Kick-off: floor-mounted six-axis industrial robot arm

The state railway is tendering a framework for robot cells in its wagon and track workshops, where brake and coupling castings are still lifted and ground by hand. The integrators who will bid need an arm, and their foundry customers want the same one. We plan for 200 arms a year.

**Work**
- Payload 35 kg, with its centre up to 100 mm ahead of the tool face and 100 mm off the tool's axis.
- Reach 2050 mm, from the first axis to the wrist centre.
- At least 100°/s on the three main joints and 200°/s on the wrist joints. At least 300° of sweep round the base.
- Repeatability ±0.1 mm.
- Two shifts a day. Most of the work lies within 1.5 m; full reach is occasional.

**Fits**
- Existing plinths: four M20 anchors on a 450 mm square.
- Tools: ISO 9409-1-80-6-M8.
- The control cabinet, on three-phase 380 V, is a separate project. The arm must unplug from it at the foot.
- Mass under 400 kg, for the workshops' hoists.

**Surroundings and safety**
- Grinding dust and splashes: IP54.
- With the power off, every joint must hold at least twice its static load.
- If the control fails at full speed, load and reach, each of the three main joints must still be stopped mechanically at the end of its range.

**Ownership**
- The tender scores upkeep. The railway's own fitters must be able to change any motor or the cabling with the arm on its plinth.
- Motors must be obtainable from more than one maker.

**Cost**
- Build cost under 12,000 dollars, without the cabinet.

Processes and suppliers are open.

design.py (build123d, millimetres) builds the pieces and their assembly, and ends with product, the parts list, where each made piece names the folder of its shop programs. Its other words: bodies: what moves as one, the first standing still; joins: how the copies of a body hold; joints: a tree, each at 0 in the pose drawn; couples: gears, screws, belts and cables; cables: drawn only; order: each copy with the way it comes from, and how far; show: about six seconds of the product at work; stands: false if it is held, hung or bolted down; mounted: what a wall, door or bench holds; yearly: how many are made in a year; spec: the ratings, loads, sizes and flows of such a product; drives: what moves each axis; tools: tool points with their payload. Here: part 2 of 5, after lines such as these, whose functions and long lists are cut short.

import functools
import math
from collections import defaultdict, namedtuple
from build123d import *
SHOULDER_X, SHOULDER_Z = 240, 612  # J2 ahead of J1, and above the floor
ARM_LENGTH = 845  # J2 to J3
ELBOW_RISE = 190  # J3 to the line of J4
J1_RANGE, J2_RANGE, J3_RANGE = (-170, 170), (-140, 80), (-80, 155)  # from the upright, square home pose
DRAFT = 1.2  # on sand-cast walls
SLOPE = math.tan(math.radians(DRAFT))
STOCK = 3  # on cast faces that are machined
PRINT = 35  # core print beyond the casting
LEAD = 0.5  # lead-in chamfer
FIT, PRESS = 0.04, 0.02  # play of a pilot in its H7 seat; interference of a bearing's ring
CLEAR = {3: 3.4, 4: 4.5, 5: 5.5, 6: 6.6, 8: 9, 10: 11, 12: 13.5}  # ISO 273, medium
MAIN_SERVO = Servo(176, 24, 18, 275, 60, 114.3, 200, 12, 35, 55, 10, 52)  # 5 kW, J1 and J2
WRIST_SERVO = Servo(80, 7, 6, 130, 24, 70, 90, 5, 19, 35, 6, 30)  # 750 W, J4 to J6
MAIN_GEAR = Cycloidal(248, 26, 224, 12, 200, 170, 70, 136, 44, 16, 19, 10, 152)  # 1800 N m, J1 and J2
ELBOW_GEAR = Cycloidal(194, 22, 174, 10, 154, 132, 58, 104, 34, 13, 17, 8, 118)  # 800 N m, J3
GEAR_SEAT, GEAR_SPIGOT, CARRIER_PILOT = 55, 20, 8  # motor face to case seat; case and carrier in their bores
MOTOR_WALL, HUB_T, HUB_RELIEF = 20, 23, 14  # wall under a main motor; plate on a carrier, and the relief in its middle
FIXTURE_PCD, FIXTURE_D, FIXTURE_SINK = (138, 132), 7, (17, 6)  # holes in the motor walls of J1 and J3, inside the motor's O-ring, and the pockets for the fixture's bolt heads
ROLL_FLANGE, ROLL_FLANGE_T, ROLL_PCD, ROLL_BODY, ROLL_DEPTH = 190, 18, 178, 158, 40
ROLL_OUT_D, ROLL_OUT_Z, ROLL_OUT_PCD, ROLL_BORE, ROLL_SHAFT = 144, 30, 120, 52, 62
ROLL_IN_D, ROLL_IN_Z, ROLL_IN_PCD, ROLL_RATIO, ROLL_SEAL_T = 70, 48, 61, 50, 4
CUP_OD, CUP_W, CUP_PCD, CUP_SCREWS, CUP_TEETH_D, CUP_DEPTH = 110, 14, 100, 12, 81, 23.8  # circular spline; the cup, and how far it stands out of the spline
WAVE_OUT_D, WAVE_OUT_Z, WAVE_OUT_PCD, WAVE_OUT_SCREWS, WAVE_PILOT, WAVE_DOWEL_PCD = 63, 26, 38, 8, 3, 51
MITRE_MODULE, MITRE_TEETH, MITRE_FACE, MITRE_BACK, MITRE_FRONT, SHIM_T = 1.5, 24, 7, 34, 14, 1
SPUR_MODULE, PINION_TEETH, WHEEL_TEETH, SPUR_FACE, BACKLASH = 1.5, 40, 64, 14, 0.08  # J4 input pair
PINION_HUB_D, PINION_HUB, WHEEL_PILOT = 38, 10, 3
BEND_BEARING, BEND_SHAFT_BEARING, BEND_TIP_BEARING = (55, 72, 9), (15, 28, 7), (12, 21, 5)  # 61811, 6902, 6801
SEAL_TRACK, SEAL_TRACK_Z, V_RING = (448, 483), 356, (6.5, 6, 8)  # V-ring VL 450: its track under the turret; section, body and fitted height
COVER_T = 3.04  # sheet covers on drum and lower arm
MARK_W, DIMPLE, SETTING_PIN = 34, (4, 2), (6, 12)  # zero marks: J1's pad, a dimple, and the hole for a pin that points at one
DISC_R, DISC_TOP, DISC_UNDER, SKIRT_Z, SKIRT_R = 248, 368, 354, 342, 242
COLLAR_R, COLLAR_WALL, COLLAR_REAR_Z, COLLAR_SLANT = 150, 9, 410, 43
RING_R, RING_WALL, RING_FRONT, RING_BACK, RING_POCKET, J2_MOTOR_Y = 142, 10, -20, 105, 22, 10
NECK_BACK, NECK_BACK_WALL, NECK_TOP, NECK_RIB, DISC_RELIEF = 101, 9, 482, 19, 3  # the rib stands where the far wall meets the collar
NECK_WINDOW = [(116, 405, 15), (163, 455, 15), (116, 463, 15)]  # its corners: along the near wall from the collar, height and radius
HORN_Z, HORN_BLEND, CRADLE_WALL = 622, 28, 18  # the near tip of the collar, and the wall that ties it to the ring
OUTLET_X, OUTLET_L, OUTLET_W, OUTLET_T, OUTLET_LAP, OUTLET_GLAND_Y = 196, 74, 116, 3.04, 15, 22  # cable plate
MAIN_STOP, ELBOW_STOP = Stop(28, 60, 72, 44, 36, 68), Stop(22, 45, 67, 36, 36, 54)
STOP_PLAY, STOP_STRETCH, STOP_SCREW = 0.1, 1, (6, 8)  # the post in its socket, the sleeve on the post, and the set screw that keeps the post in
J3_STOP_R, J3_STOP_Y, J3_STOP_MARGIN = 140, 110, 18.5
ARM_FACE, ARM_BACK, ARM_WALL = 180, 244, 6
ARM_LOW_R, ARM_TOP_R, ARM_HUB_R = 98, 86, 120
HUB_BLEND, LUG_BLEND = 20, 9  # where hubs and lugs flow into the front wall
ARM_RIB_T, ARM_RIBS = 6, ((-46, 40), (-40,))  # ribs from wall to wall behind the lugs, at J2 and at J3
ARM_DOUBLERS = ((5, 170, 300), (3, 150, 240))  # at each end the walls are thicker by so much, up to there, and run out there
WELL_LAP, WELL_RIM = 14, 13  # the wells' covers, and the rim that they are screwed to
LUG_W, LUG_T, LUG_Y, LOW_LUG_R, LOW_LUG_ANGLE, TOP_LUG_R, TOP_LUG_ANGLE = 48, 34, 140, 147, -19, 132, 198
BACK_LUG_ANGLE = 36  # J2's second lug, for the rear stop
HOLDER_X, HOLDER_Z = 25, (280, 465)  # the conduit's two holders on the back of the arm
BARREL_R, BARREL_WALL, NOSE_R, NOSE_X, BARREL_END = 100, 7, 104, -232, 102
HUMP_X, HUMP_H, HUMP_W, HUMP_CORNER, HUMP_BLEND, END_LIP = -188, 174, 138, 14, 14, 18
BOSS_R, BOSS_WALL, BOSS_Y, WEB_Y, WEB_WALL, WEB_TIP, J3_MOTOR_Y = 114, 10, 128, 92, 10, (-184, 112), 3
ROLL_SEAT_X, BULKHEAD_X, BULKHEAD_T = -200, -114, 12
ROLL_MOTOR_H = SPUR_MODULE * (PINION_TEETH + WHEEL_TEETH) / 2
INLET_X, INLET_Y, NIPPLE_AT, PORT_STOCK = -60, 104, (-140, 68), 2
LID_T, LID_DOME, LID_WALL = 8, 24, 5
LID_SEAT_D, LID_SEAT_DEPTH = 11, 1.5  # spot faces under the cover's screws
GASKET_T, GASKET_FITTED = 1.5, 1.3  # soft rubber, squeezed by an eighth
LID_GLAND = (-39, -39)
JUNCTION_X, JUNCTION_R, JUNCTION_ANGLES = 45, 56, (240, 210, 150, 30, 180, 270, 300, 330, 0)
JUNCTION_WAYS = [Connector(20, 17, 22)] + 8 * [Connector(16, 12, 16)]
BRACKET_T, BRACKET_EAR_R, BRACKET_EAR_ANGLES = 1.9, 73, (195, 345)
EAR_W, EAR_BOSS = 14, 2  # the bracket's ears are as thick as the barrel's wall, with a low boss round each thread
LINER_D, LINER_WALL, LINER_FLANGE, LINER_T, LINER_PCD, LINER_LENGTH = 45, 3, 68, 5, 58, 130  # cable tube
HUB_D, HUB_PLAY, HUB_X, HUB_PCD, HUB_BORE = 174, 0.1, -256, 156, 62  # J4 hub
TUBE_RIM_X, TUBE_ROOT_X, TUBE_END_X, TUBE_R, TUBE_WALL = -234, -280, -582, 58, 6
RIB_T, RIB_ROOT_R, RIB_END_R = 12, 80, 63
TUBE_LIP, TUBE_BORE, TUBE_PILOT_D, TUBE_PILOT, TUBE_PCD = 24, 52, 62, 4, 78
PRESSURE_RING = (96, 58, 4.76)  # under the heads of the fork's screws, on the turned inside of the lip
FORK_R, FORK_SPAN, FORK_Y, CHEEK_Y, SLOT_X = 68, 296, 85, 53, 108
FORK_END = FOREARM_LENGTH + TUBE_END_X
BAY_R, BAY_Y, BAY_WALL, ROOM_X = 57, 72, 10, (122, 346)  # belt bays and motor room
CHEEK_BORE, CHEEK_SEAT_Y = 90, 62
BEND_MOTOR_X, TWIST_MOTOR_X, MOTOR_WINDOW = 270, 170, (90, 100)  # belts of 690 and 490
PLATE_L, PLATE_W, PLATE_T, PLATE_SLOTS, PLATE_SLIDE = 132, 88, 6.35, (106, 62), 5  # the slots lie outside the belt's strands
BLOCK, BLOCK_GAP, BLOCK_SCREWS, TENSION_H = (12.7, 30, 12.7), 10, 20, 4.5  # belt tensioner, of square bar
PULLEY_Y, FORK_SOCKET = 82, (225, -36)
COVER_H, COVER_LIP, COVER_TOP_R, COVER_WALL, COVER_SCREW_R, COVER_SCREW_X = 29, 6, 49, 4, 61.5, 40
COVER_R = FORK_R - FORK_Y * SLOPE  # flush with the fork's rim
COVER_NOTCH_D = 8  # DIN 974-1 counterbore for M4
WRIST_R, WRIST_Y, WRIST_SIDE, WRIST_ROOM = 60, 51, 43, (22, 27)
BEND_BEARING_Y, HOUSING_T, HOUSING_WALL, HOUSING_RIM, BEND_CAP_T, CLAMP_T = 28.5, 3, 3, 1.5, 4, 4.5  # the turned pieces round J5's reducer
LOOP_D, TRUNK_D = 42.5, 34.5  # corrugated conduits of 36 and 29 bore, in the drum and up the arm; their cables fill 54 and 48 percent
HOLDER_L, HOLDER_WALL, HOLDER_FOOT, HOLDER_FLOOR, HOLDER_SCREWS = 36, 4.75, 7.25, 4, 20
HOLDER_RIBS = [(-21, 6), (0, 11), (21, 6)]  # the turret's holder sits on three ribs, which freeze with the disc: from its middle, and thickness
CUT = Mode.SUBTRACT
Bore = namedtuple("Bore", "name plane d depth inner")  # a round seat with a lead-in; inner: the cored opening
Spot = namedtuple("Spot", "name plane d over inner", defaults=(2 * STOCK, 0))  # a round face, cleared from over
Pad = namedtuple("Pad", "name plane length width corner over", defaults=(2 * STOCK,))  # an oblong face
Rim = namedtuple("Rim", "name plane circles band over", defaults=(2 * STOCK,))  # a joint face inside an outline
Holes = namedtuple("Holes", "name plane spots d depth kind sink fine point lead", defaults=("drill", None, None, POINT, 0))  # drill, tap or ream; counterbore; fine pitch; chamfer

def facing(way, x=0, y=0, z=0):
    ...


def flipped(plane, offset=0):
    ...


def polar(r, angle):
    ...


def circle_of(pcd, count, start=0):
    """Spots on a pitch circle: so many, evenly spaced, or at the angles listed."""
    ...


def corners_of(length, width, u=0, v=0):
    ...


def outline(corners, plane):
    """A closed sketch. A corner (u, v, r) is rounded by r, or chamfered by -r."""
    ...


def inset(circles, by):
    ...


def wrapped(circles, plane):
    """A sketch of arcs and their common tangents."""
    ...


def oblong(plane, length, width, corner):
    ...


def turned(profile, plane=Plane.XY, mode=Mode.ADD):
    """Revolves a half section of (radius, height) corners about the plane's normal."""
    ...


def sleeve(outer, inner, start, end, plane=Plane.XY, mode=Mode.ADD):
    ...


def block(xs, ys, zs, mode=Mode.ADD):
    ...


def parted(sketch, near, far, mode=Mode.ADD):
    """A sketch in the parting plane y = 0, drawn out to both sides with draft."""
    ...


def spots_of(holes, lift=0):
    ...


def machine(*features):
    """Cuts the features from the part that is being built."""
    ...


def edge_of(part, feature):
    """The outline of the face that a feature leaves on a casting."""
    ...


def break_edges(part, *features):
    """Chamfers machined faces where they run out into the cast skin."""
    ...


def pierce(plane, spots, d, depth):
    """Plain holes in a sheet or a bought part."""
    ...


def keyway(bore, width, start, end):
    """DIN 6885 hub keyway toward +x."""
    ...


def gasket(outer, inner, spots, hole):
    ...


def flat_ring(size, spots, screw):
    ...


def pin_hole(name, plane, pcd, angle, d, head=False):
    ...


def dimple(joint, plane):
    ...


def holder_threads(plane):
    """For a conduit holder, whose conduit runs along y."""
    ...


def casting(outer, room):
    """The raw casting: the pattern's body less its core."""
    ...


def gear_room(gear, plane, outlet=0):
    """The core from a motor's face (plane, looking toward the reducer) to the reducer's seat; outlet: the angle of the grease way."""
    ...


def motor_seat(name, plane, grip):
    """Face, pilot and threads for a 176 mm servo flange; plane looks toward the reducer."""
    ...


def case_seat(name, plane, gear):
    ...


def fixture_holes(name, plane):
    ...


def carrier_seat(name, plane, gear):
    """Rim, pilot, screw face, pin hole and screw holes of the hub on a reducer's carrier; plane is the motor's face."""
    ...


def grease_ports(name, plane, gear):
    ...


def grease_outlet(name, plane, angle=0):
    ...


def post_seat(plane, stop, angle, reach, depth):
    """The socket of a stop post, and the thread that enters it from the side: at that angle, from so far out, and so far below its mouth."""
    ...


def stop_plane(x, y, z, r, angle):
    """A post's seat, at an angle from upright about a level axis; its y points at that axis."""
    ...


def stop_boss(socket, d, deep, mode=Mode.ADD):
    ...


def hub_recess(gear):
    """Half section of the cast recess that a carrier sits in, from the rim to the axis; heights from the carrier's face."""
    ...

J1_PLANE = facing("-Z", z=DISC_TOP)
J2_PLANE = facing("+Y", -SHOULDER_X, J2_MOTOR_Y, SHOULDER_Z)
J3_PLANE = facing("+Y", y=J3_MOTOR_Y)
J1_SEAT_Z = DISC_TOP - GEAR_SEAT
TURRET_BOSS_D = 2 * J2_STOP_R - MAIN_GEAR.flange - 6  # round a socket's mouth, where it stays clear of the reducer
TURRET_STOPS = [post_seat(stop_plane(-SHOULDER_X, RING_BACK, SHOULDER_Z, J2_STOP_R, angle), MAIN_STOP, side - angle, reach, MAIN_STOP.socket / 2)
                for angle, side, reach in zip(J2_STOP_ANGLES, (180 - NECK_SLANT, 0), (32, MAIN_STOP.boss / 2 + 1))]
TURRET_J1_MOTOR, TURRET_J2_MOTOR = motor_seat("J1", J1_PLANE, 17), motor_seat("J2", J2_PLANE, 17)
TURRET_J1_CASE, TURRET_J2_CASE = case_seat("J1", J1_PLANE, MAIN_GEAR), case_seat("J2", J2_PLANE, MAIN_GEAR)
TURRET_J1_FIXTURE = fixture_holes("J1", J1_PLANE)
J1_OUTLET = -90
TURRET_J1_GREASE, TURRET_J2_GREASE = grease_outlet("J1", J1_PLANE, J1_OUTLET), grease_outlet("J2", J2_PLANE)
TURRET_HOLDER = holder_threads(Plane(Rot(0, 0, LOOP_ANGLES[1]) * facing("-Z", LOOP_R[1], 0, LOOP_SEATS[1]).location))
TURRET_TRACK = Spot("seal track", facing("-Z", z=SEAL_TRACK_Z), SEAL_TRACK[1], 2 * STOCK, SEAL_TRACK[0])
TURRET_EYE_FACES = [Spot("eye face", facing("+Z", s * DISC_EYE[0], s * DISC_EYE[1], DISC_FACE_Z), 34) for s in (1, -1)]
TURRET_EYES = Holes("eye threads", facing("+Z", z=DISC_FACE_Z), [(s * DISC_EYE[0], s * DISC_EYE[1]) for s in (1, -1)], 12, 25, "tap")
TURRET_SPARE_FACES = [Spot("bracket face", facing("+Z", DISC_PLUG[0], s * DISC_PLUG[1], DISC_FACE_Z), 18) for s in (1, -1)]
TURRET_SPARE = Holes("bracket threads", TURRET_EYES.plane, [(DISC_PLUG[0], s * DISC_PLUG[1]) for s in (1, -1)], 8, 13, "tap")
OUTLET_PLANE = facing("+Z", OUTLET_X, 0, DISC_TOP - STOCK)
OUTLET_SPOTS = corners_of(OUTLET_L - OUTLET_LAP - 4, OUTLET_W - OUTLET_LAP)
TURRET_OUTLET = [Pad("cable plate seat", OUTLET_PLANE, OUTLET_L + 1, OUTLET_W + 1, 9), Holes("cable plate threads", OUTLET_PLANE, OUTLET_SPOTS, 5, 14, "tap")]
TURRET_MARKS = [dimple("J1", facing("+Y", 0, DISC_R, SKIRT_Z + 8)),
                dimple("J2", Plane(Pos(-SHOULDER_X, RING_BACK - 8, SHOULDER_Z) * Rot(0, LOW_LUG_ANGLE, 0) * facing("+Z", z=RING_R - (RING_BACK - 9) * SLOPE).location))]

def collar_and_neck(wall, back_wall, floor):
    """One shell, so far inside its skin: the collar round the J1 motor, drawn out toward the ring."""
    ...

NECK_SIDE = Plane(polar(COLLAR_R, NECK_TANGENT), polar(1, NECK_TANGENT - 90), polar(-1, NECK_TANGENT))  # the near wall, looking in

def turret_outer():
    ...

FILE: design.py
@functools.cache
def turret_room():
    boss, floor = MAIN_GEAR.flange / 2, J1_SEAT_Z - STOCK
    with BuildPart() as well:  # for the J1 motor, and on into the neck
        add(collar_and_neck(COLLAR_WALL, NECK_BACK_WALL, DISC_TOP + STOCK))
        fillet(well.edges().group_by(Axis.Z)[0], 6)
        extrude(wrapped(NECK_WINDOW, NECK_SIDE), PRINT, both=True)
        sleeve(2 * RING_R + 4, 0, -2 * COLLAR_R, RING_BACK - J2_MOTOR_Y, J2_PLANE, CUT)  # the ring runs on to the near wall, as a cradle under the J2 motor
        block((-2 * SHOULDER_X, -SHOULDER_X), (-COLLAR_R, COLLAR_R), (SHOULDER_Z, SHOULDER_Z + RING_R), CUT)
        sleeve(2 * NECK_RIB, 0, DISC_TOP, SHOULDER_Z + RING_R, facing("+Z", -math.sqrt(COLLAR_R ** 2 - NECK_BACK ** 2), NECK_BACK), CUT)
        for socket, _ in TURRET_STOPS:
            stop_boss(socket, MAIN_STOP.boss, MAIN_STOP.socket + 8, CUT)
    with BuildPart() as under:  # under the disc
        turned([(0, floor), (boss, floor), (boss + 2, floor + 30, 8), (COLLAR_R + 10, DISC_UNDER + DISC_RELIEF, 20), (SEAL_TRACK[0] / 2 - 8, DISC_UNDER + DISC_RELIEF, 4),
                (SEAL_TRACK[0] / 2 - 4, DISC_UNDER), (SKIRT_R, DISC_UNDER, 3),
                (SKIRT_R, SKIRT_Z), (DISC_R + 8, SKIRT_Z), (DISC_R + 8, floor - PRINT), (0, floor - PRINT)])
        for u, wide in HOLDER_RIBS:
            extrude(oblong(Plane(TURRET_HOLDER.plane.location * Pos(u, 0)), wide, HOLDER_L + 4, 2), -20, mode=CUT)
        for face in TURRET_EYE_FACES + TURRET_SPARE_FACES:  # bosses for the threads; those that stay empty are blind
            sleeve(min(face.d, 27), 0, -21, 0, face.plane, CUT)
    with BuildPart() as back:  # recess for the J2 reducer
        turned([(0, GEAR_SEAT + STOCK), (RING_R - RING_WALL, GEAR_SEAT + STOCK, 4), (RING_R - RING_WALL, RING_BACK + PRINT), (0, RING_BACK + PRINT)], J2_PLANE)
        for socket, _ in TURRET_STOPS:
            stop_boss(socket, TURRET_BOSS_D, MAIN_STOP.socket, CUT)
    with BuildPart() as pockets:  # above, below and ahead of the J2 motor's flange
        turned([(0, -2 * STOCK), (RING_R - RING_WALL, -2 * STOCK), (RING_R - RING_WALL, RING_POCKET, 4), (0, RING_POCKET)], J2_PLANE)
        land = MAIN_SERVO.frame + 14
        extrude(oblong(Plane(J2_PLANE.location * Pos(land / 2, 0)), 2 * land, land, 2), RING_POCKET, both=True, mode=CUT)
    with BuildPart() as front:  # round the J2 motor; the cradle is thicker where it holds the collar's tip
        turned([(0, -STOCK), (RING_R - RING_WALL, -STOCK, 4), (RING_R - RING_WALL, -COLLAR_R - PRINT), (0, -COLLAR_R - PRINT)], J2_PLANE)
        block((RING_R - CRADLE_WALL - SHOULDER_X, 0), (-2 * COLLAR_R, RING_BACK), (DISC_TOP, 2 * SHOULDER_Z), CUT)
    with BuildPart() as room:
        add([well.part, under.part, back.part, front.part])
        add(pockets.part)
        gear_room(MAIN_GEAR, J1_PLANE, J1_OUTLET)
        gear_room(MAIN_GEAR, J2_PLANE)
        extrude(oblong(OUTLET_PLANE, OUTLET_L - 2 * OUTLET_LAP + 6, OUTLET_W - 2 * OUTLET_LAP, 10), 20, both=True)  # passes the harness with its connector inserts
    return room.part


def make_turret():
    with BuildPart() as turret:
        casting(turret_outer(), turret_room())
        machine(*TURRET_J1_MOTOR, *TURRET_J1_CASE, *TURRET_J2_MOTOR, *TURRET_J2_CASE, *TURRET_J1_FIXTURE)
        machine(*TURRET_STOPS[0], *TURRET_STOPS[1], *TURRET_J1_GREASE, *TURRET_J2_GREASE, TURRET_HOLDER, TURRET_TRACK)
        machine(*TURRET_EYE_FACES, TURRET_EYES, *TURRET_SPARE_FACES, TURRET_SPARE, *TURRET_OUTLET, *TURRET_MARKS)
        sunk = [face.plane.origin for face in TURRET_EYE_FACES + TURRET_SPARE_FACES]
        chamfer([rim for rim in turret.edges().filter_by(GeomType.ELLIPSE) if any((rim.arc_center - spot).length < STOCK for spot in sunk)], LEAD)
    return turret.part


GLAND_HOLE = 32.3


def make_cable_plate():
    with BuildPart() as plate:
        with BuildSketch():
            RectangleRounded(OUTLET_L, OUTLET_W, 9)
            with Locations(*OUTLET_SPOTS):
                Circle(CLEAR[5] / 2, mode=CUT)
            with Locations((0, OUTLET_GLAND_Y), (0, -OUTLET_GLAND_Y)):
                Circle(GLAND_HOLE / 2, mode=CUT)
        extrude(amount=OUTLET_T)
    return plate.part


def post_section(stop):
    r, length = (stop.d - STOP_PLAY) / 2, stop.socket + stop.out
    return [(0, 0), (r, 0, -1), (r, length, -1), (0, length)]


def make_stop_post(stop=MAIN_STOP):
    with BuildPart() as post:
        turned(post_section(stop))
    return post.part


def make_stop_sleeve(stop=MAIN_STOP):
    with BuildPart() as buffer:  # 92 Shore A, stretched over its post
        sleeve(stop.sleeve, stop.d - STOP_STRETCH, 0, stop.cushion)
    return buffer.part


def make_elbow_post():
    return make_stop_post(ELBOW_STOP)


def make_elbow_sleeve():
    return make_stop_sleeve(ELBOW_STOP)


# ================================================================ lower arm: J2 at the origin, J3 up along z
ARM_J2, ARM_J3 = facing("+Y", y=J2_MOTOR_Y), facing("+Y", 0, J3_MOTOR_Y, ARM_LENGTH)
ARM_JOINTS = [("J2", ARM_J2, MAIN_GEAR), ("J3", ARM_J3, ELBOW_GEAR)]
ARM_ENDS = [(0, 0, ARM_LOW_R), (0, -ARM_LENGTH, ARM_TOP_R)]  # in a plane that faces +y
ARM_HUBS = [carrier_seat(*joint) for joint in ARM_JOINTS]
ARM_GREASE = [grease_ports(*joint) for joint in ARM_JOINTS]
ARM_WELLS = [gear.out_pcd + 2 * gear.screw + 2 for _, _, gear in ARM_JOINTS]  # under covers at the back, for the hubs' screws and grease nipples
ARM_RESTS = [Spot("well rim", facing("+Y", 0, ARM_BACK, -v), 2 * r, STOCK + 1, well - 2) for (_, v, r), well in zip(ARM_ENDS, ARM_WELLS)]
ARM_COVER_THREADS = [Holes("well cover threads", rest.plane, circle_of(well + WELL_LAP, 6, 90), 5, 9, "tap") for rest, well in zip(ARM_RESTS, ARM_WELLS)]
ARM_HOLDER_FACES = [Pad("holder face", facing("+Y", HOLDER_X, ARM_BACK, z), TRUNK_D + 2 * HOLDER_WALL + 8, HOLDER_L + 8, 8) for z in HOLDER_Z]
ARM_HOLDERS = [holder_threads(face.plane) for face in ARM_HOLDER_FACES]
ARM_LUGS = [Plane(Pos(0, ARM_FACE, z) * Rot(0, angle, 0) * facing("-Y").location) for angle, z in ((LOW_LUG_ANGLE, 0), (TOP_LUG_ANGLE, ARM_LENGTH), (BACK_LUG_ANGLE, 0))]
ARM_MARKS = [Holes(f"{joint} setting pin hole", lug.offset(ARM_FACE - LUG_Y), [(0, r)], *SETTING_PIN, "ream")
             for joint, lug, r in zip(("J2", "J3"), ARM_LUGS, (RING_R + SETTING_PIN[0] / 2, BOSS_R + 1))]


@functools.cache
def arm_outer():
    with BuildPart() as arm:
        extrude(wrapped(ARM_ENDS, facing("+Y", y=ARM_FACE)), ARM_BACK - 1 - ARM_FACE, taper=DRAFT)
        for rest in ARM_RESTS:
            turned([(0, -4), (rest.d / 2 - 3, -4), (rest.d / 2 - 3.5, STOCK), (0, STOCK)], rest.plane)
        for face in ARM_HOLDER_FACES:
            extrude(oblong(face.plane.offset(-4), face.length - 5, face.width - 5, 6), 4 + STOCK, taper=4 * DRAFT)
        for (_, plane, gear), wide in zip(ARM_JOINTS, (ARM_HUB_R, ARM_TOP_R + HUB_BLEND / 2)):
            seat = plane.offset(GEAR_SEAT + gear.out_z)
            face, rim = ARM_FACE - seat.origin.Y, gear.out_d / 2 + 10
            with BuildPart():
                turned(hub_recess(gear)[::-1] + [(rim, -CARRIER_PILOT - STOCK), (rim + 1.5, face - 2.5, HUB_BLEND - 4), (wide, face), (wide - 0.2, face + ARM_WALL, 2), (0, face + ARM_WALL)], seat)
                if gear is ELBOW_GEAR:  # this blend ends with the arm's outline
                    extrude(wrapped(ARM_ENDS, facing("+Y", y=ARM_FACE)), -ARM_FACE / 2, mode=Mode.INTERSECT)
        for lug, r, gear in zip(ARM_LUGS, (LOW_LUG_R, TOP_LUG_R, LOW_LUG_R), (MAIN_GEAR, ELBOW_GEAR, MAIN_GEAR)):  # each stop lug grows out of its hub, which takes its load
            root, tip, high = gear.out_d / 2 + 2, r + LUG_T / 2, ARM_FACE - LUG_Y
            foot = Plane(lug.location * Pos(0, (root + tip) / 2) * Rot(0, 0, 90))
            with BuildPart() as stop_lug:
                extrude(-oblong(foot, tip - root + 2 * LUG_BLEND, LUG_W + 2 * LUG_BLEND, 7 + LUG_BLEND).face(), ARM_WALL - 1, taper=2 * DRAFT)
                extrude(oblong(foot, tip - root, LUG_W, 7), high + LUG_BLEND + 1, taper=DRAFT)
                fillet(stop_lug.faces().filter_by(Plane.XZ).sort_by(Axis.Y)[1].inner_wires().edges(), LUG_BLEND - 1)
                turned([(root + 7, high + 2 * LUG_BLEND), (root + 9, high, LUG_BLEND), (2 * tip, high), (2 * tip, high + 2 * LUG_BLEND)], lug, CUT)
    return arm.part


@functools.cache
def arm_room():
    front, back = ARM_FACE + ARM_WALL, ARM_BACK - 1 - ARM_WALL
    with BuildPart() as room:  # a closed box from well to well
        extrude(wrapped(inset(ARM_ENDS, ARM_WALL + 1), facing("+Y", y=front)), back - front)
        fillet(room.edges().filter_by(Plane.XZ), 3)
        for (_, plane, gear), well, ribs, (thicker, full, end), s in zip(ARM_JOINTS, ARM_WELLS, ARM_RIBS, ARM_DOUBLERS, (1, -1)):
            along = Plane((0, 0, plane.origin.Z), (0, 1, 0), (s, 0, 0))  # across the box, and from this hub toward the other
            for wall, by in ((front, thicker), (back, -thicker / 2)):
                extrude(outline([(wall - by, 0), (wall, 0), (wall + by, well / 4), (wall + by, full), (wall - by / 8, end), (wall - by, end)], along), ARM_LOW_R, both=True, mode=CUT)
            for x in ribs:  # its end is hollowed, so that it lets go of the walls gently
                rib = [(front - 1, 0), (back + 1, 0), (back + 1, end), (back - 12, full + 20, 10), (front + 12, full + 20, 10), (front - 1, end)]
                extrude(outline(rib, along.offset(s * x)), ARM_RIB_T / 2, both=True, mode=CUT)
            sleeve(well + 2 * WELL_LAP, 0, -WELL_RIM, 0, facing("+Y", 0, ARM_BACK, plane.origin.Z), CUT)
            floor, top = GEAR_SEAT + gear.out_z + HUB_T + STOCK, ARM_BACK + PRINT - plane.origin.Y
            turned([(0, floor), (well / 2 + 2, floor, 4), (well / 2, floor + 16), (well / 2, top), (0, top)], plane)
    return room.part


def make_lower_arm():
    with BuildPart() as arm:
        casting(arm_outer(), arm_room())
        machine(*ARM_RESTS, *ARM_HUBS[0], *ARM_HUBS[1], *ARM_GREASE, *ARM_HOLDER_FACES, *ARM_HOLDERS, *ARM_MARKS, *ARM_COVER_THREADS)
        break_edges(arm.part, *ARM_RESTS, *ARM_HOLDER_FACES, *(hub[0] for hub in ARM_HUBS))
    return arm.part


def well_plate(end, thickness, hole=0):
    return flat_ring((ARM_WELLS[end] + 2 * WELL_LAP, hole, thickness), ARM_COVER_THREADS[end].spots, 5)


def make_j2_cover():
    return well_plate(0, COVER_T)


def make_j3_cover():
    return well_plate(1, COVER_T)


def make_j2_gasket():
    return well_plate(0, GASKET_T, ARM_WELLS[0])


def make_j3_gasket():
    return well_plate(1, GASKET_T, ARM_WELLS[1])


# ================================================================ elbow: J3 at the origin, the forearm toward -x
def along_j4(way, x):
    return facing(way, x, 0, ELBOW_RISE)


def barrel_section(by):
    """Barrel and hump, so far inside the skin, in a plane that faces +x."""
    corner = max(HUMP_CORNER - by, 9)
    u, v = HUMP_W / 2 - by - corner, HUMP_H - by - corner
    return [(0, 0, BARREL_R - by), (u, v - 2, corner), (0, v, corner), (-u, v - 2, corner)]


WEB = [(0, 0, BOSS_R), (20, ELBOW_RISE - 20, 20), (HUMP_X + 30, ELBOW_RISE - 20, 20), (*WEB_TIP, 16)]
J3_STOP_ANGLES = [TOP_LUG_ANGLE - end - s * J3_STOP_MARGIN for end, s in zip(J3_RANGE, (-1, 1))]
ELBOW_STOPS = [post_seat(stop_plane(0, J3_STOP_Y, 0, J3_STOP_R, angle), ELBOW_STOP, side, ELBOW_STOP.boss / 2 + 2, 12) for angle, side in zip(J3_STOP_ANGLES, (-90, 0))]
ELBOW_GREASE = grease_outlet("J3", J3_PLANE)
ELBOW_MOTOR, ELBOW_CASE, ELBOW_FIXTURE = motor_seat("J3", J3_PLANE, 22), case_seat("J3", J3_PLANE, ELBOW_GEAR), fixture_holes("J3", J3_PLANE)
ELBOW_FIRST_FIXTURE = Holes("fixture holes for the reducer's side", flipped(J3_PLANE, -STOCK), circle_of(FIXTURE_PCD[1], 8, 22.5), FIXTURE_D, MOTOR_WALL + STOCK + 1)
ELBOW_BOSS_FACE = Spot("boss face", facing("+Y", y=BOSS_Y), 2 * BOSS_R + 2, STOCK + 1, 2 * (BOSS_R - BOSS_WALL) - 12)
ELBOW_INLET_FACE = Spot("conduit face", facing("+Y", INLET_X, INLET_Y, ELBOW_RISE), 50)
ELBOW_INLET = Holes("conduit thread", ELBOW_INLET_FACE.plane, [(0, 0)], 32, 16, "tap")
ROLL_SEAT = along_j4("-X", ROLL_SEAT_X)
ELBOW_FRONT = [Spot("front face", along_j4("-X", NOSE_X), 2 * NOSE_R + 2, 2 * STOCK, ROLL_FLANGE - 8),
               Bore("J4 flange recess", along_j4("-X", NOSE_X), ROLL_FLANGE + 2, ROLL_SEAT_X - NOSE_X, ROLL_BODY - 2 * STOCK - 2),
               Bore("J4 unit pilot", ROLL_SEAT, ROLL_BODY, 23, ROLL_BODY - 2 * STOCK - 2),
               Holes("J4 unit threads", ROLL_SEAT, circle_of(ROLL_PCD, 12, 15), 6, 14, "tap")]
BULKHEAD = along_j4("+X", BULKHEAD_X)
ROLL_MOTOR_PLANE = facing("+X", BULKHEAD_X, 0, ELBOW_RISE + ROLL_MOTOR_H)
LID_PLANE = along_j4("+X", BARREL_END)
LID_SPOTS = [polar(BARREL_R - 9, a) for a in (-10, -60, -120, -170)] + [(s * u, v) for u, v in ((76, 80), (HUMP_W / 2 - 20, HUMP_H - 12)) for s in (-1, 1)]
ELBOW_REAR = [Rim("cover face", LID_PLANE, inset(barrel_section(0), -1), END_LIP + 4),
              Holes("cover threads", LID_PLANE, LID_SPOTS, 5, 12, "tap"),
              Pad("J4 motor face", along_j4("+X", BULKHEAD_X).shift_origin((BULKHEAD_X, 0, ELBOW_RISE + 42)), 86, 160, 9, STOCK + 1),
              Bore("J4 motor pilot", ROLL_MOTOR_PLANE, WRIST_SERVO.pilot, BULKHEAD_T + 1, WRIST_SERVO.pilot - 2 * STOCK - 2),
              Bore("cable tube seat", BULKHEAD, LINER_D, BULKHEAD_T + 1, LINER_D - 2 * STOCK - 2),
              Holes("J4 motor threads", ROLL_MOTOR_PLANE, circle_of(WRIST_SERVO.pcd, 4, 45), 5, BULKHEAD_T + 2, "tap"),
              Holes("cable tube threads", BULKHEAD, circle_of(LINER_PCD, 3, -90), 4, BULKHEAD_T + 2, "tap")]
ELBOW_FOOT = Pad("tooling flat", facing("+X", BOSS_R - 3, WEB_Y / 2), WEB_Y + 16, 68, 8, 4)  # the housing stands on it while its nose is bored
JUNCTION_PLANE, BRACKET_SPOTS, JUNCTION_SPOTS = along_j4("+X", JUNCTION_X), circle_of(2 * BRACKET_EAR_R, BRACKET_EAR_ANGLES), circle_of(2 * JUNCTION_R, JUNCTION_ANGLES)
ELBOW_EARS = [*(Spot("bracket ear", Plane(JUNCTION_PLANE.location * Pos(u, v)), 16, STOCK + 1) for u, v in BRACKET_SPOTS), Holes("bracket threads", JUNCTION_PLANE, BRACKET_SPOTS, 5, EAR_BOSS + BARREL_WALL + 2, "tap")]
ELBOW_BULKHEAD_HOLES = Holes("bulkhead fixture holes", BULKHEAD.offset(STOCK), circle_of(124, (30, -10, -50, -90, -130, -170, 150)), 10, BULKHEAD_T + STOCK + 2, "tap", fine=1)
# J4's gears run in a sealed chamber, four fifths full of grease, which goes in on the near side, across the mesh, and out at a relief valve on the far side
ELBOW_NIPPLE_FACE, ELBOW_DRAIN_FACE = (Spot("grease port face", facing(way, NIPPLE_AT[0], s * 91, ELBOW_RISE + NIPPLE_AT[1]), 20) for way, s in (("-Y", -1), ("+Y", 1)))
ELBOW_NIPPLE, ELBOW_DRAIN = (Holes("grease port", face.plane, [(0, 0)], 10, 14, "tap", fine=1) for face in (ELBOW_NIPPLE_FACE, ELBOW_DRAIN_FACE))
ELBOW_MARK = dimple("J4", facing("-Y", NOSE_X + 10, -NOSE_R - 5, ELBOW_RISE))
ELBOW_BOSS_MARK = dimple("J3", Plane(Pos(0, BOSS_Y - 8, 0) * Rot(0, TOP_LUG_ANGLE, 0) * facing("+Z", z=BOSS_R - 3.7).location))


@functools.cache
def elbow_stop_bosses():
    deep, r = ELBOW_STOP.socket + 8, ELBOW_STOP.boss / 2
    with BuildPart() as bosses:  # each spreads into the reducer's boss
        for socket, _ in ELBOW_STOPS:
            foot = wrapped([(0, 0, r + deep * SLOPE), (r + 2, r + 16, 5), (-r - 2, r + 16, 5)], socket.plane.offset(-deep))
            extrude(foot, deep, taper=DRAFT)
        sleeve(2 * (BRACKET_EAR_R + 4), 0, 0, BARREL_END, along_j4("+X", 0), CUT)  # the junction passes the rear one
    return bosses.part

@functools.cache
def elbow_outer():
    rear = BARREL_END + STOCK + 2
    with BuildPart() as barrel:
        extrude(wrapped(barrel_section(0), along_j4("+X", HUMP_X - 5)), rear + 10 - HUMP_X)
        top = ELBOW_RISE + HUMP_H + 20
        parted(outline([(HUMP_X, 0), (rear, 0), (rear, top), (HUMP_X, top)], Plane.XZ), -BARREL_R - 10, BARREL_R + 10, Mode.INTERSECT)
        fillet([e for e in barrel.edges() if e.bounding_box().max.X < HUMP_X + 5 and e.bounding_box().size.Y > 1], 6)
    with BuildPart() as blend:  # where the hump rises from the nose
        turned([(0, HUMP_X - 16), (NOSE_R - 2, HUMP_X - 16), (NOSE_R - 2.5, HUMP_X + 0.5, HUMP_BLEND), (NOSE_R + 16, HUMP_X + 3), (0, HUMP_X + 3)], along_j4("+X", 0))
        extrude(wrapped(barrel_section(5), along_j4("+X", NOSE_X)), -NOSE_X, mode=Mode.INTERSECT)
    with BuildPart() as elbow:
        add([barrel.part, blend.part])
        turned([(0, NOSE_X - STOCK - 2.5), (ROLL_FLANGE / 2 - 4, NOSE_X - STOCK - 2.5), (NOSE_R, NOSE_X - STOCK + 1), (NOSE_R, ROLL_SEAT_X - 16),
                (BARREL_R - 1.5, HUMP_X + 30), (0, HUMP_X + 30)], along_j4("+X", 0))
        parted(wrapped(WEB, Plane.XZ), 0, WEB_Y)
        turned([(0, WEB_Y - 5), (BOSS_R - 3, WEB_Y - 5), (BOSS_R - 4, BOSS_Y + STOCK), (0, BOSS_Y + STOCK)], facing("+Y"))
        add(elbow_stop_bosses())
        for face, deep in ((ELBOW_INLET_FACE, 20), (ELBOW_NIPPLE_FACE, 12), (ELBOW_DRAIN_FACE, 12)):
            turned([(0, -deep), (face.d / 2 - 1, -deep), (face.d / 2 - 1.5 - deep * SLOPE, PORT_STOCK), (0, PORT_STOCK)], face.plane)
        extrude(oblong(ELBOW_MARK.plane.offset(-12), 17, 26, 3), 12, taper=2 * DRAFT)
    return elbow.part


@functools.cache
def elbow_room():
    axis, front = along_j4("+X", 0), ROLL_SEAT_X + 22
    with BuildPart() as pocket:  # in the back of the web
        extrude(wrapped(inset(WEB, WEB_WALL), Plane.XZ.offset(-WEB_WALL)), WEB_Y + PRINT, (0, 1, 0))
        block((HUMP_X - 20, -20), (0, 2 * WEB_Y), (-BOSS_R, ELBOW_RISE - 50), Mode.INTERSECT)
        sleeve(2 * BOSS_R - 4, 0, 0, 2 * WEB_Y, facing("+Y"), CUT)
        sleeve(2 * BARREL_R + 2, 0, NOSE_X, 0, axis, CUT)
        extrude(oblong(ELBOW_STOPS[0][0].plane, 2 * BARREL_R, WEB_WALL, 2), -J3_STOP_Y, mode=CUT)  # a rib under the front stop
    with BuildPart() as room:
        for start, end in ((front, BULKHEAD_X - BULKHEAD_T), (BULKHEAD_X + STOCK, BARREL_END - 20)):  # gear chamber, motor chamber
            extrude(wrapped(barrel_section(BARREL_WALL), along_j4("+X", start)), end - start)
        fillet(room.edges().filter_by(Plane.YZ), 4)
        extrude(wrapped(barrel_section(END_LIP), along_j4("+X", BARREL_END - 25)), 25 + PRINT)
        for angle in BRACKET_EAR_ANGLES:  # ears for the junction's bracket
            ear = Plane(JUNCTION_PLANE.location * Rot(0, 0, angle) * Pos(BRACKET_EAR_R, 0, -EAR_BOSS))
            extrude(oblong(Plane(ear.location * Pos(10, 0)), 34, EAR_W, EAR_W / 2), -BARREL_WALL, mode=CUT)
            sleeve(EAR_W - 1, 0, 0, EAR_BOSS + STOCK, ear, CUT)
        turned([(0, NOSE_X - PRINT), (ROLL_FLANGE / 2 - 2, NOSE_X - PRINT), (ROLL_FLANGE / 2 - 2, ROLL_SEAT_X - STOCK), (ROLL_BODY / 2 - STOCK, ROLL_SEAT_X - STOCK),
                (ROLL_BODY / 2 - STOCK, front + 5), (LINER_D / 2 - STOCK, front + 5), (LINER_D / 2 - STOCK, BULKHEAD_X + 10), (0, BULKHEAD_X + 10)], axis)
        sleeve(WRIST_SERVO.pilot - 2 * STOCK, 0, -BULKHEAD_T - 5, 10, ROLL_MOTOR_PLANE)
        add(pocket.part.solids())
        add(elbow_stop_bosses(), mode=CUT)
        gear_room(ELBOW_GEAR, J3_PLANE)
        sleeve(FIXTURE_PCD[0] + 18, 0, -PRINT, -STOCK, J3_PLANE)
        turned([(0, GEAR_SEAT + STOCK), (BOSS_R - BOSS_WALL - 4, GEAR_SEAT + STOCK, 4), (BOSS_R - BOSS_WALL - 4, BOSS_Y + PRINT), (0, BOSS_Y + PRINT)], J3_PLANE)
    return room.part


def make_elbow_housing():
    with BuildPart() as elbow:
        casting(elbow_outer(), elbow_room())
        machine(*ELBOW_MOTOR, *ELBOW_CASE, *ELBOW_FIXTURE, ELBOW_FIRST_FIXTURE, ELBOW_BOSS_FACE, *ELBOW_STOPS[0], *ELBOW_STOPS[1], *ELBOW_GREASE, ELBOW_INLET_FACE, ELBOW_INLET)
        machine(*ELBOW_FRONT, *ELBOW_REAR, *ELBOW_EARS, ELBOW_FOOT, ELBOW_BULKHEAD_HOLES, ELBOW_NIPPLE_FACE, ELBOW_NIPPLE, ELBOW_DRAIN_FACE, ELBOW_DRAIN, ELBOW_MARK, ELBOW_BOSS_MARK)
        break_edges(elbow.part, ELBOW_BOSS_FACE, ELBOW_INLET_FACE, ELBOW_NIPPLE_FACE, ELBOW_DRAIN_FACE, ELBOW_FRONT[0], ELBOW_REAR[0])
        chamfer(edge_of(elbow.part, ELBOW_FOOT).edges().sort_by(Axis.Y)[0], LEAD)
    return elbow.part


LID_TOP = facing("+Z", z=LID_DOME)
LID_FACE = Rim("joint face", facing("-Z"), [(u, -v, r + 1) for u, v, r in barrel_section(0)[::-1]], END_LIP + 10)
LID_HOLES = Holes("screw holes", facing("+Z", z=LID_T - LID_SEAT_DEPTH), LID_SPOTS, CLEAR[5], LID_T + STOCK + 1)
LID_SEATS = [Spot("screw seat", Plane(spot), LID_SEAT_D, STOCK) for spot in spots_of(LID_HOLES)]
LID_GLAND_THREAD = Holes("gland thread", LID_TOP, [LID_GLAND], 32, LID_WALL + 3, "tap")


@functools.cache
def lid_outer():
    with BuildPart() as lid:
        flange = wrapped(barrel_section(0), Plane.XY)
        extrude(flange, LID_T, taper=2 * DRAFT)
        extrude(-flange.face(), STOCK, taper=DRAFT)
        extrude(wrapped(barrel_section(END_LIP - 1), facing("+Z", z=LID_T)), LID_DOME - LID_T, taper=5)
        fillet(lid.edges().group_by(Axis.Z)[-1], 5)
        fillet(lid.faces().filter_by(Plane.XY).sort_by(Axis.Z)[1].inner_wires().edges(), 2)
    return lid.part


@functools.cache
def lid_room():
    with BuildPart() as room:
        extrude(wrapped(barrel_section(END_LIP + LID_WALL), facing("+Z", z=-PRINT)), PRINT + LID_DOME - LID_WALL)
        fillet(room.edges().group_by(Axis.Z)[-1], 3)
    return room.part


def make_elbow_cover():
    with BuildPart() as lid:
        casting(lid_outer(), lid_room())
        machine(LID_FACE, *LID_SEATS, LID_HOLES, LID_GLAND_THREAD)
    return lid.part


def make_elbow_gasket():
    return gasket(barrel_section(3), barrel_section(END_LIP - 1), LID_SPOTS, 5.2)


def make_junction_bracket():
    rim = JUNCTION_R + 14
    with BuildPart() as bracket:  # its middle holds the gland that clamps the wrist's leads
        extrude(wrapped([(*JUNCTION_SPOTS[3], 14), (*JUNCTION_SPOTS[2], 14), (*BRACKET_SPOTS[0], 7), (0, 0, rim), (*BRACKET_SPOTS[1], 7)], Plane.XY), BRACKET_T, (0, 0, 1))
        for spots, d in ((BRACKET_SPOTS, CLEAR[5]), ([(0, 0)], GLAND_HOLE), *(([spot], way.neck + 0.3) for spot, way in zip(JUNCTION_SPOTS, JUNCTION_WAYS))):
            pierce(facing("+Z", z=BRACKET_T), spots, d, BRACKET_T)
    return bracket.part


def spur_teeth(teeth):
    """Involute teeth, 20 degrees, the first on +x."""
    pitch_r, pressure = SPUR_MODULE * teeth / 2, math.radians(20)
    base, root, tip = pitch_r * math.cos(pressure), pitch_r - 1.25 * SPUR_MODULE, pitch_r + SPUR_MODULE
    involute = lambda a: math.tan(a) - a
    half = lambda r: math.degrees((math.pi * SPUR_MODULE / 2 - BACKLASH) / (2 * pitch_r) + involute(pressure) - involute(math.acos(min(base / r, 1))))
    low = root + 0.3 * SPUR_MODULE
    flank = [(root, half(low) + math.degrees(0.2 * SPUR_MODULE / root))] + [(r, half(r)) for r in (low + (tip - low) * k / 3 for k in range(4))]
    up, down = [polar(r, -a) for r, a in flank], [polar(r, a) for r, a in flank[::-1]]
    with BuildLine(mode=Mode.PRIVATE) as tooth:
        Line(up[0], up[1])
        Spline(*up[1:])
        Line(up[-1], down[0])
        Spline(*down[:-1])
        Polyline(down[-2], down[-1], polar(root, 360 / teeth - flank[0][1]))
    return Face(Wire([edge.rotate(Axis.Z, 360 * k / teeth) for k in range(teeth) for edge in tooth.edges()]))


PINION_LENGTH, PINION_TIP, WHEEL_TIP = PINION_HUB + SPUR_FACE + 1, SPUR_MODULE * (PINION_TEETH + 2), SPUR_MODULE * (WHEEL_TEETH + 2)
PINION_SECTION = [(WRIST_SERVO.shaft / 2, 0, -LEAD), (PINION_HUB_D / 2, 0, -LEAD), (PINION_HUB_D / 2, PINION_HUB), (PINION_TIP / 2, PINION_HUB),
                  (PINION_TIP / 2, PINION_LENGTH), (WRIST_SERVO.shaft / 2, PINION_LENGTH, -LEAD)]
PINION_SET = Holes("set screw thread", facing("+Y", 0, PINION_HUB_D / 2, PINION_HUB / 2), [(0, 0)], 5, 12, "tap")


def make_j4_pinion():
    with BuildPart() as pinion:
        turned([(0, 0), *PINION_SECTION[1:3], (0, PINION_HUB)])
        extrude(spur_teeth(PINION_TEETH).moved(Pos(0, 0, PINION_HUB)), PINION_LENGTH - PINION_HUB, (0, 0, 1))
        bore = WRIST_SERVO.shaft / 2
        turned([(0, 0), (bore + LEAD, 0), (bore, LEAD), (bore, PINION_LENGTH - LEAD), (bore + LEAD, PINION_LENGTH), (0, PINION_LENGTH)], mode=CUT)
        keyway(WRIST_SERVO.shaft, WRIST_SERVO.key, 0, PINION_LENGTH)
        machine(PINION_SET)
    return pinion.part


WHEEL_TOP = facing("+Z", z=SPUR_FACE)
WHEEL_HOLE = ROLL_BORE - 3  # keeps the lip seal in its seat
WHEEL_BORE = [(ROLL_IN_D / 2, SPUR_FACE, -LEAD), (ROLL_IN_D / 2, SPUR_FACE - WHEEL_PILOT), (WHEEL_HOLE / 2, SPUR_FACE - WHEEL_PILOT), (WHEEL_HOLE / 2, 0)]
WHEEL_SECTION = [(WHEEL_TIP / 2, 0), (WHEEL_TIP / 2, SPUR_FACE), *WHEEL_BORE]
WHEEL_HOLES = Holes("screw holes", WHEEL_TOP.offset(-WHEEL_PILOT), circle_of(ROLL_IN_PCD, 6), CLEAR[4], SPUR_FACE)


def make_j4_gear():
    with BuildPart() as wheel:
        extrude(spur_teeth(WHEEL_TEETH), SPUR_FACE, (0, 0, 1))
        turned(WHEEL_SECTION, mode=Mode.INTERSECT)
        machine(WHEEL_HOLES)
    return wheel.part


LINER_SECTION = [(LINER_D / 2 - LINER_WALL, 0, -1), (LINER_FLANGE / 2, 0, -LEAD), (LINER_FLANGE / 2, LINER_T), (LINER_D / 2 - FIT, LINER_T),
                 (LINER_D / 2 - FIT, LINER_LENGTH, -1), (LINER_D / 2 - LINER_WALL, LINER_LENGTH, -1)]
LINER_HOLES = Holes("screw holes", facing("-Z"), circle_of(LINER_PCD, 3, -90), CLEAR[4], LINER_T + 1)
LINER_TRACK_Z = BULKHEAD_X + LINER_T - ROLL_SEAT_X - ROLL_IN_Z + ROLL_SEAL_T / 2


def make_cable_tube():
    with BuildPart() as liner:  # the lip seal in the hollow shaft runs on a band that is hardened and ground
        turned(LINER_SECTION)
        machine(LINER_HOLES)
    return liner.part


# ================================================================ forearm: on the J4 axis, toward -x
ROLL_OUT_X = ROLL_SEAT_X - ROLL_OUT_Z
HUB_LENGTH = ROLL_OUT_X - HUB_X
HUB_SECTION = [(HUB_BORE / 2, 0, -1), (ROLL_OUT_D / 2, 0), (ROLL_OUT_D / 2, -WAVE_PILOT, -LEAD), ((HUB_D - HUB_PLAY) / 2, -WAVE_PILOT, -LEAD),
               ((HUB_D - HUB_PLAY) / 2, HUB_LENGTH, -1), (HUB_BORE / 2, HUB_LENGTH, -1)]
HUB_TOP = facing("+Z", z=HUB_LENGTH)
HUB_HOLES = Holes("output screw holes", HUB_TOP, circle_of(ROLL_OUT_PCD, 12), CLEAR[8], HUB_LENGTH + 1, sink=(14, 9))
HUB_THREADS = Holes("tube threads", HUB_TOP, circle_of(HUB_PCD, 12, 15), 8, HUB_LENGTH + WAVE_PILOT + 3, "tap")
HUB_DOWELS = [pin_hole("output", facing("-Z"), ROLL_OUT_PCD, 15, 8), pin_hole("tube", HUB_TOP, HUB_PCD, 0, 8)]


def make_j4_hub():
    with BuildPart() as hub:
        turned(HUB_SECTION)
        machine(HUB_HOLES, HUB_THREADS, *HUB_DOWELS)
    return hub.part


TUBE_AXIS = facing("+X")
TUBE_RIM_FACE = Spot("rim face", facing("+X", TUBE_RIM_X), 2 * NOSE_R + 4, 3 * STOCK, 0)
TUBE_SEAT = Bore("hub seat", TUBE_RIM_FACE.plane, HUB_D, TUBE_RIM_X - HUB_X, 0)
TUBE_BEVEL = RIB_END_R + 5 - TUBE_R + LEAD  # the end face's chamfer runs out through the ribs
TUBE_END_CUT = [(0, TUBE_END_X - 20), (RIB_END_R + 5, TUBE_END_X - 20), (RIB_END_R + 5, TUBE_END_X + TUBE_BEVEL), (TUBE_R - LEAD, TUBE_END_X),
                (TUBE_PILOT_D / 2 - FIT / 2, TUBE_END_X), (TUBE_PILOT_D / 2 - FIT / 2, TUBE_END_X - TUBE_PILOT, -LEAD), (TUBE_BORE / 2, TUBE_END_X - TUBE_PILOT, -1),
                (TUBE_BORE / 2, TUBE_END_X + TUBE_LIP + 1), (0, TUBE_END_X + TUBE_LIP + 1)]
TUBE_SCREW_X = HUB_X - 20
TUBE_ROOT_HOLES = Holes("root screw holes", facing("+X", HUB_X), circle_of(HUB_PCD, 12, 15), CLEAR[8], 32)
TUBE_ROOT_FACES = [Spot("screw face", facing("-X", TUBE_SCREW_X, y, z), 15, 14) for y, z in TUBE_ROOT_HOLES.spots]
TUBE_ROOT_MOUTHS = Holes("screw recess chamfers", facing("-X", TUBE_ROOT_X - 6), TUBE_ROOT_HOLES.spots, CLEAR[8], 8, lead=6.5)  # just cleans up on the low side of the cone
TUBE_END_HOLES = Holes("fork screw holes", facing("-X", TUBE_END_X), circle_of(TUBE_PCD, 8, 22.5), CLEAR[8], TUBE_LIP + 1)
TUBE_LIP_FACE = Spot("lip face", facing("+X", TUBE_END_X + TUBE_LIP), PRESSURE_RING[0] + 1, 2 * STOCK)
TUBE_DOWELS = [pin_hole("hub", facing("+X", HUB_X), HUB_PCD, 0, 8, head=True), pin_hole("fork", facing("-X", TUBE_END_X), TUBE_PCD, 0, 6, head=True)]
TUBE_MARK = dimple("J4", facing("-Y", TUBE_RIM_X - 10, -NOSE_R - 5))


def rib_section(r):
    """A rib that reaches out to r, with the blends at its foot."""
    half = [(TUBE_R - 4, RIB_T), (TUBE_R - 1.7, RIB_T), (TUBE_R, RIB_T / 2 + 0.5, 3), (r - 0.3, RIB_T / 2 - 0.5, 2.5)]
    return [(u, -v, *corner) for u, v, *corner in half] + [(r, 0)] + half[::-1]


@functools.cache
def tube_outer():
    end, root = TUBE_END_X - STOCK, TUBE_ROOT_X - 7
    with BuildPart() as tube:
        turned([(0, end - TUBE_PILOT - 2), (TUBE_PILOT_D / 2 + STOCK, end - TUBE_PILOT), (TUBE_R, end + 1), (TUBE_R, root, 6), (NOSE_R, TUBE_ROOT_X, 5),
                (NOSE_R, TUBE_RIM_X + STOCK - 1), (HUB_D / 2 - STOCK - 2, TUBE_RIM_X + STOCK + 2), (0, TUBE_RIM_X + STOCK + 2)], TUBE_AXIS)
        for angle in range(0, 360, 90):
            sections = [outline(rib_section(r), Plane(Rot(angle, 0, 0) * facing("+X", x).location))
                        for x, r in ((end + 1.5, RIB_END_R), (TUBE_ROOT_X, RIB_ROOT_R))]
            loft(sections, ruled=True)
        extrude(oblong(TUBE_MARK.plane.offset(-12), 17, 26, 3), 12, taper=2 * DRAFT)
    return tube.part


@functools.cache
def tube_room():
    bore, lip = TUBE_R - TUBE_WALL, TUBE_END_X + TUBE_LIP + STOCK
    with BuildPart() as room:
        turned([(0, TUBE_END_X - PRINT), (TUBE_BORE / 2 - STOCK, TUBE_END_X - PRINT), (TUBE_BORE / 2 - STOCK, lip), (bore, lip, 3), (bore, HUB_X + STOCK),
                (HUB_D / 2 - STOCK, HUB_X + STOCK), (HUB_D / 2 - STOCK, TUBE_RIM_X + PRINT), (0, TUBE_RIM_X + PRINT)], TUBE_AXIS)
    return room.part


def make_forearm_tube():
    with BuildPart() as tube:
        casting(tube_outer(), tube_room())
        turned(TUBE_END_CUT, TUBE_AXIS, CUT)
        machine(TUBE_RIM_FACE, TUBE_SEAT, TUBE_LIP_FACE, TUBE_ROOT_HOLES, TUBE_ROOT_MOUTHS, *TUBE_ROOT_FACES, TUBE_END_HOLES, *TUBE_DOWELS, TUBE_MARK)
        break_edges(tube.part, TUBE_RIM_FACE)
    return tube.part


def make_pressure_ring():
    return flat_ring(PRESSURE_RING, TUBE_END_HOLES.spots, 8)


# ================================================================ fork: the wrist centre at the origin, the tube toward +x
def stadium(r):
    return [(0, 0, r), (FORK_SPAN, 0, r)]


COVER_SPOTS = [(-COVER_SCREW_R, 0), (FORK_SPAN + COVER_SCREW_R, 0), *corners_of(FORK_SPAN - 2 * COVER_SCREW_X, 2 * COVER_SCREW_R, FORK_SPAN / 2)]
FORK_SIDES = [("-Y", -1, BEND_MOTOR_X), ("+Y", 1, TWIST_MOTOR_X)]  # the J5 belt runs on the near side, the J6 belt on the far side


def block_x(motor_x):
    return motor_x - PLATE_L / 2 - BLOCK_GAP - BLOCK[0] / 2


def fork_side(way, side, motor_x):
    rim, bay, seat = (facing(way, y=side * y) for y in (FORK_Y, BAY_Y, CHEEK_SEAT_Y))
    return [Rim("cover face", rim, stadium(FORK_R), FORK_R - BAY_R + STOCK + 2),
            Pad("belt bay", facing(way, FORK_SPAN / 2, side * BAY_Y), FORK_SPAN + 2 * BAY_R, 2 * BAY_R, BAY_R, FORK_Y - BAY_Y),
            Spot("flange seat", seat, 2 * BAY_R, BAY_Y - CHEEK_SEAT_Y, CHEEK_BORE - 2 * STOCK - 2),
            Bore("cheek bore", seat, CHEEK_BORE, CHEEK_SEAT_Y - CHEEK_Y + 1, CHEEK_BORE - 2 * STOCK - 2),
            Holes("flange threads", seat, circle_of(CUP_PCD, CUP_SCREWS), 5, CHEEK_SEAT_Y - CHEEK_Y + 2, "tap"),
            Holes("motor plate threads", bay, corners_of(*PLATE_SLOTS, motor_x), 5, BAY_WALL + 2, "tap"),
            Holes("tensioner threads", bay, [(block_x(motor_x), s * BLOCK_SCREWS / 2) for s in (-1, 1)], 4, BAY_WALL + 2, "tap"),
            Holes("cover threads", rim, COVER_SPOTS, 4, 9, "tap")]


FORK_NEAR, FORK_FAR = (fork_side(*side) for side in FORK_SIDES)
FORK_BACK = facing("+X", FORK_END)
GLAND_CORE = 24  # cast hole for an M32 thread
FORK_JOINT = [Spot("tube face", FORK_BACK, 2 * TUBE_R + 8, 2 * STOCK + 1, GLAND_CORE - 2),
              Bore("tube pilot", FORK_BACK, TUBE_PILOT_D, TUBE_PILOT + 1, GLAND_CORE - 2),
              Holes("tube threads", FORK_BACK, circle_of(TUBE_PCD, 8, 22.5), 8, 18, "tap"), pin_hole("tube", FORK_BACK, TUBE_PCD, 0, 6)]
FORK_GLAND = Holes("gland thread", FORK_BACK.offset(-TUBE_PILOT - 1), [(0, 0)], 32, 17, "tap")
FORK_MARK = dimple("J5", facing("+Z", 0, CHEEK_Y + 5, FORK_R - CHEEK_Y * SLOPE))
FORK_SOCKET_THREAD = Holes("socket thread", Plane((*FORK_SOCKET, FORK_R + FORK_SOCKET[1] * SLOPE), (1, 0, 0), (0, -SLOPE, 1)), [(0, 0)], 20, 12, "tap")  # square to the drafted top


@functools.cache
def fork_outer():
    with BuildPart() as fork:
        parted(wrapped(stadium(FORK_R), Plane.XZ), -FORK_Y - STOCK, FORK_Y + STOCK)
        turned([(0, FORK_SPAN), (TUBE_R + 2, FORK_SPAN), (TUBE_R + 2, FORK_END + 2), (GLAND_CORE / 2 - 2, FORK_END + 5.5), (0, FORK_END + 5.5)], facing("+X"))
    return fork.part


@functools.cache
def fork_room():
    inner, across = BAY_Y - BAY_WALL, FORK_Y + PRINT
    with BuildPart() as room:
        extrude(wrapped(stadium(BAY_R + 2), Plane.XZ), inner, both=True)
        block(ROOM_X, (-across, across), (-FORK_R, FORK_R), Mode.INTERSECT)
        fillet(room.edges().filter_by(Plane.XZ), 4)
        for way, side, motor_x in FORK_SIDES:
            extrude(oblong(facing(way, motor_x, side * (inner - 5)), *MOTOR_WINDOW, 6), BAY_WALL + 10)
            with BuildPart():
                bay = extrude(wrapped(stadium(BAY_R - STOCK), facing(way, y=side * (BAY_Y + STOCK))), across - BAY_Y)
                fillet(bay.edges().group_by(Axis.Y, reverse=side < 0)[0], 3)
        sleeve(CHEEK_BORE - 2 * STOCK, 0, -FORK_Y, FORK_Y, facing("+Y"))
        turned([(0, ROOM_X[1] - 15), (TUBE_BORE / 2, ROOM_X[1] - 15), (TUBE_BORE / 2, ROOM_X[1] + 1), (GLAND_CORE / 2, FORK_END - 14),
                (GLAND_CORE / 2, FORK_END + PRINT), (0, FORK_END + PRINT)], facing("+X"))
        slot = [(-FORK_R - PRINT, -CHEEK_Y), (SLOT_X, -CHEEK_Y, 4), (SLOT_X, CHEEK_Y, 4), (-FORK_R - PRINT, CHEEK_Y)]
        extrude(outline(slot, Plane.XY), FORK_R + PRINT, both=True)
    return room.part


def make_wrist_fork():
    with BuildPart() as fork:
        casting(fork_outer(), fork_room())
        machine(*FORK_NEAR, *FORK_FAR, *FORK_JOINT, FORK_GLAND, FORK_SOCKET_THREAD, FORK_MARK)
        break_edges(fork.part, FORK_NEAR[0], FORK_FAR[0], FORK_JOINT[0])
    return fork.part


COVER_FACE = Rim("joint face", facing("-Z"), stadium(COVER_R + 1), 14)
COVER_HOLES = Holes("screw holes", facing("+Z", z=COVER_LIP - 2), COVER_SPOTS, CLEAR[4], COVER_LIP + 2)
COVER_NOTCHES = [Spot("screw notch", facing("+Z", u, v, COVER_LIP - 2), COVER_NOTCH_D, COVER_H - 8) for u, v in COVER_SPOTS]


@functools.cache
def cover_outer():
    bevel = math.degrees(math.atan((COVER_R - 2 - COVER_TOP_R) / (COVER_H - COVER_LIP)))
    with BuildPart() as cover:
        lip = wrapped(stadium(COVER_R), Plane.XY)
        extrude(lip, COVER_LIP, taper=2 * DRAFT)
        extrude(-lip.face(), STOCK, taper=DRAFT)
        extrude(wrapped(stadium(COVER_R - 2), facing("+Z", z=COVER_LIP)), COVER_H - COVER_LIP, taper=bevel)
        fillet(cover.edges().group_by(Axis.Z)[-1], 6)
    return cover.part


@functools.cache
def cover_room():
    with BuildPart() as room:
        mouth = wrapped(stadium(BAY_R - 1), Plane.XY)
        extrude(mouth, COVER_H - COVER_WALL, taper=20)
        fillet(room.edges().group_by(Axis.Z)[-1], 3)
        extrude(mouth, -PRINT)
    return room.part


def make_side_cover():
    with BuildPart() as cover:
        casting(cover_outer(), cover_room())
        machine(COVER_FACE, *COVER_NOTCHES, COVER_HOLES)
    return cover.part


def make_cover_gasket():
    return gasket(stadium(COVER_R), stadium(BAY_R), COVER_SPOTS, 4.2)


PLATE_CORNER, PLATE_PILOT = 14, WRIST_SERVO.pilot + 0.2
PLATE_THREADS = Holes("motor threads", facing("+Z", z=PLATE_T), circle_of(WRIST_SERVO.pcd, 4, 45), 5, PLATE_T + 2, "tap")


def make_motor_plate():
    with BuildPart() as plate:
        with BuildSketch():
            RectangleRounded(PLATE_L, PLATE_W, PLATE_CORNER)
            Circle(PLATE_PILOT / 2, mode=CUT)
            with Locations(*corners_of(*PLATE_SLOTS)):
                SlotCenterToCenter(PLATE_SLIDE, CLEAR[5], mode=CUT)
        extrude(amount=PLATE_T)
        machine(PLATE_THREADS)
    return plate.part


BLOCK_HOLES = Holes("screw holes", facing("+Z", z=BLOCK[2]), [(0, s * BLOCK_SCREWS / 2) for s in (-1, 1)], CLEAR[4], BLOCK[2] + 1)
BLOCK_THREAD = Holes("tension thread", facing("-X", -BLOCK[0] / 2, 0, TENSION_H), [(0, 0)], 4, BLOCK[0] + 2, "tap")


def make_tension_block():
    with BuildPart() as lug:
        Box(*BLOCK, align=(Align.CENTER, Align.CENTER, Align.MIN))
        machine(BLOCK_HOLES, BLOCK_THREAD)
    return lug.part


# ================================================================ wrist body: J5 along y, J6 toward -x
SPLINE_Y = CHEEK_SEAT_Y + HOUSING_T  # where J5's circular spline begins
CUP_FACE_Y, HOUSING_STEP_Y, HOUSING_END_D = SPLINE_Y - CUP_DEPTH, BEND_BEARING_Y + BEND_BEARING[2], BEND_BEARING[1] + 8
PINION_SEAT = MITRE_BACK + SHIM_T


def wrist_side(way, side, d, floor):
    rim = facing(way, y=side * WRIST_Y)
    return [Spot("side face", rim, 2 * WRIST_R + 2, STOCK + 1), Bore("side recess", rim, d, WRIST_Y - floor, 0)]


# On the near side a spigot stands in a groove; it carries J5's bearing, and on its end the flexspline
CUP_FACE = facing("-Y", y=-CUP_FACE_Y)
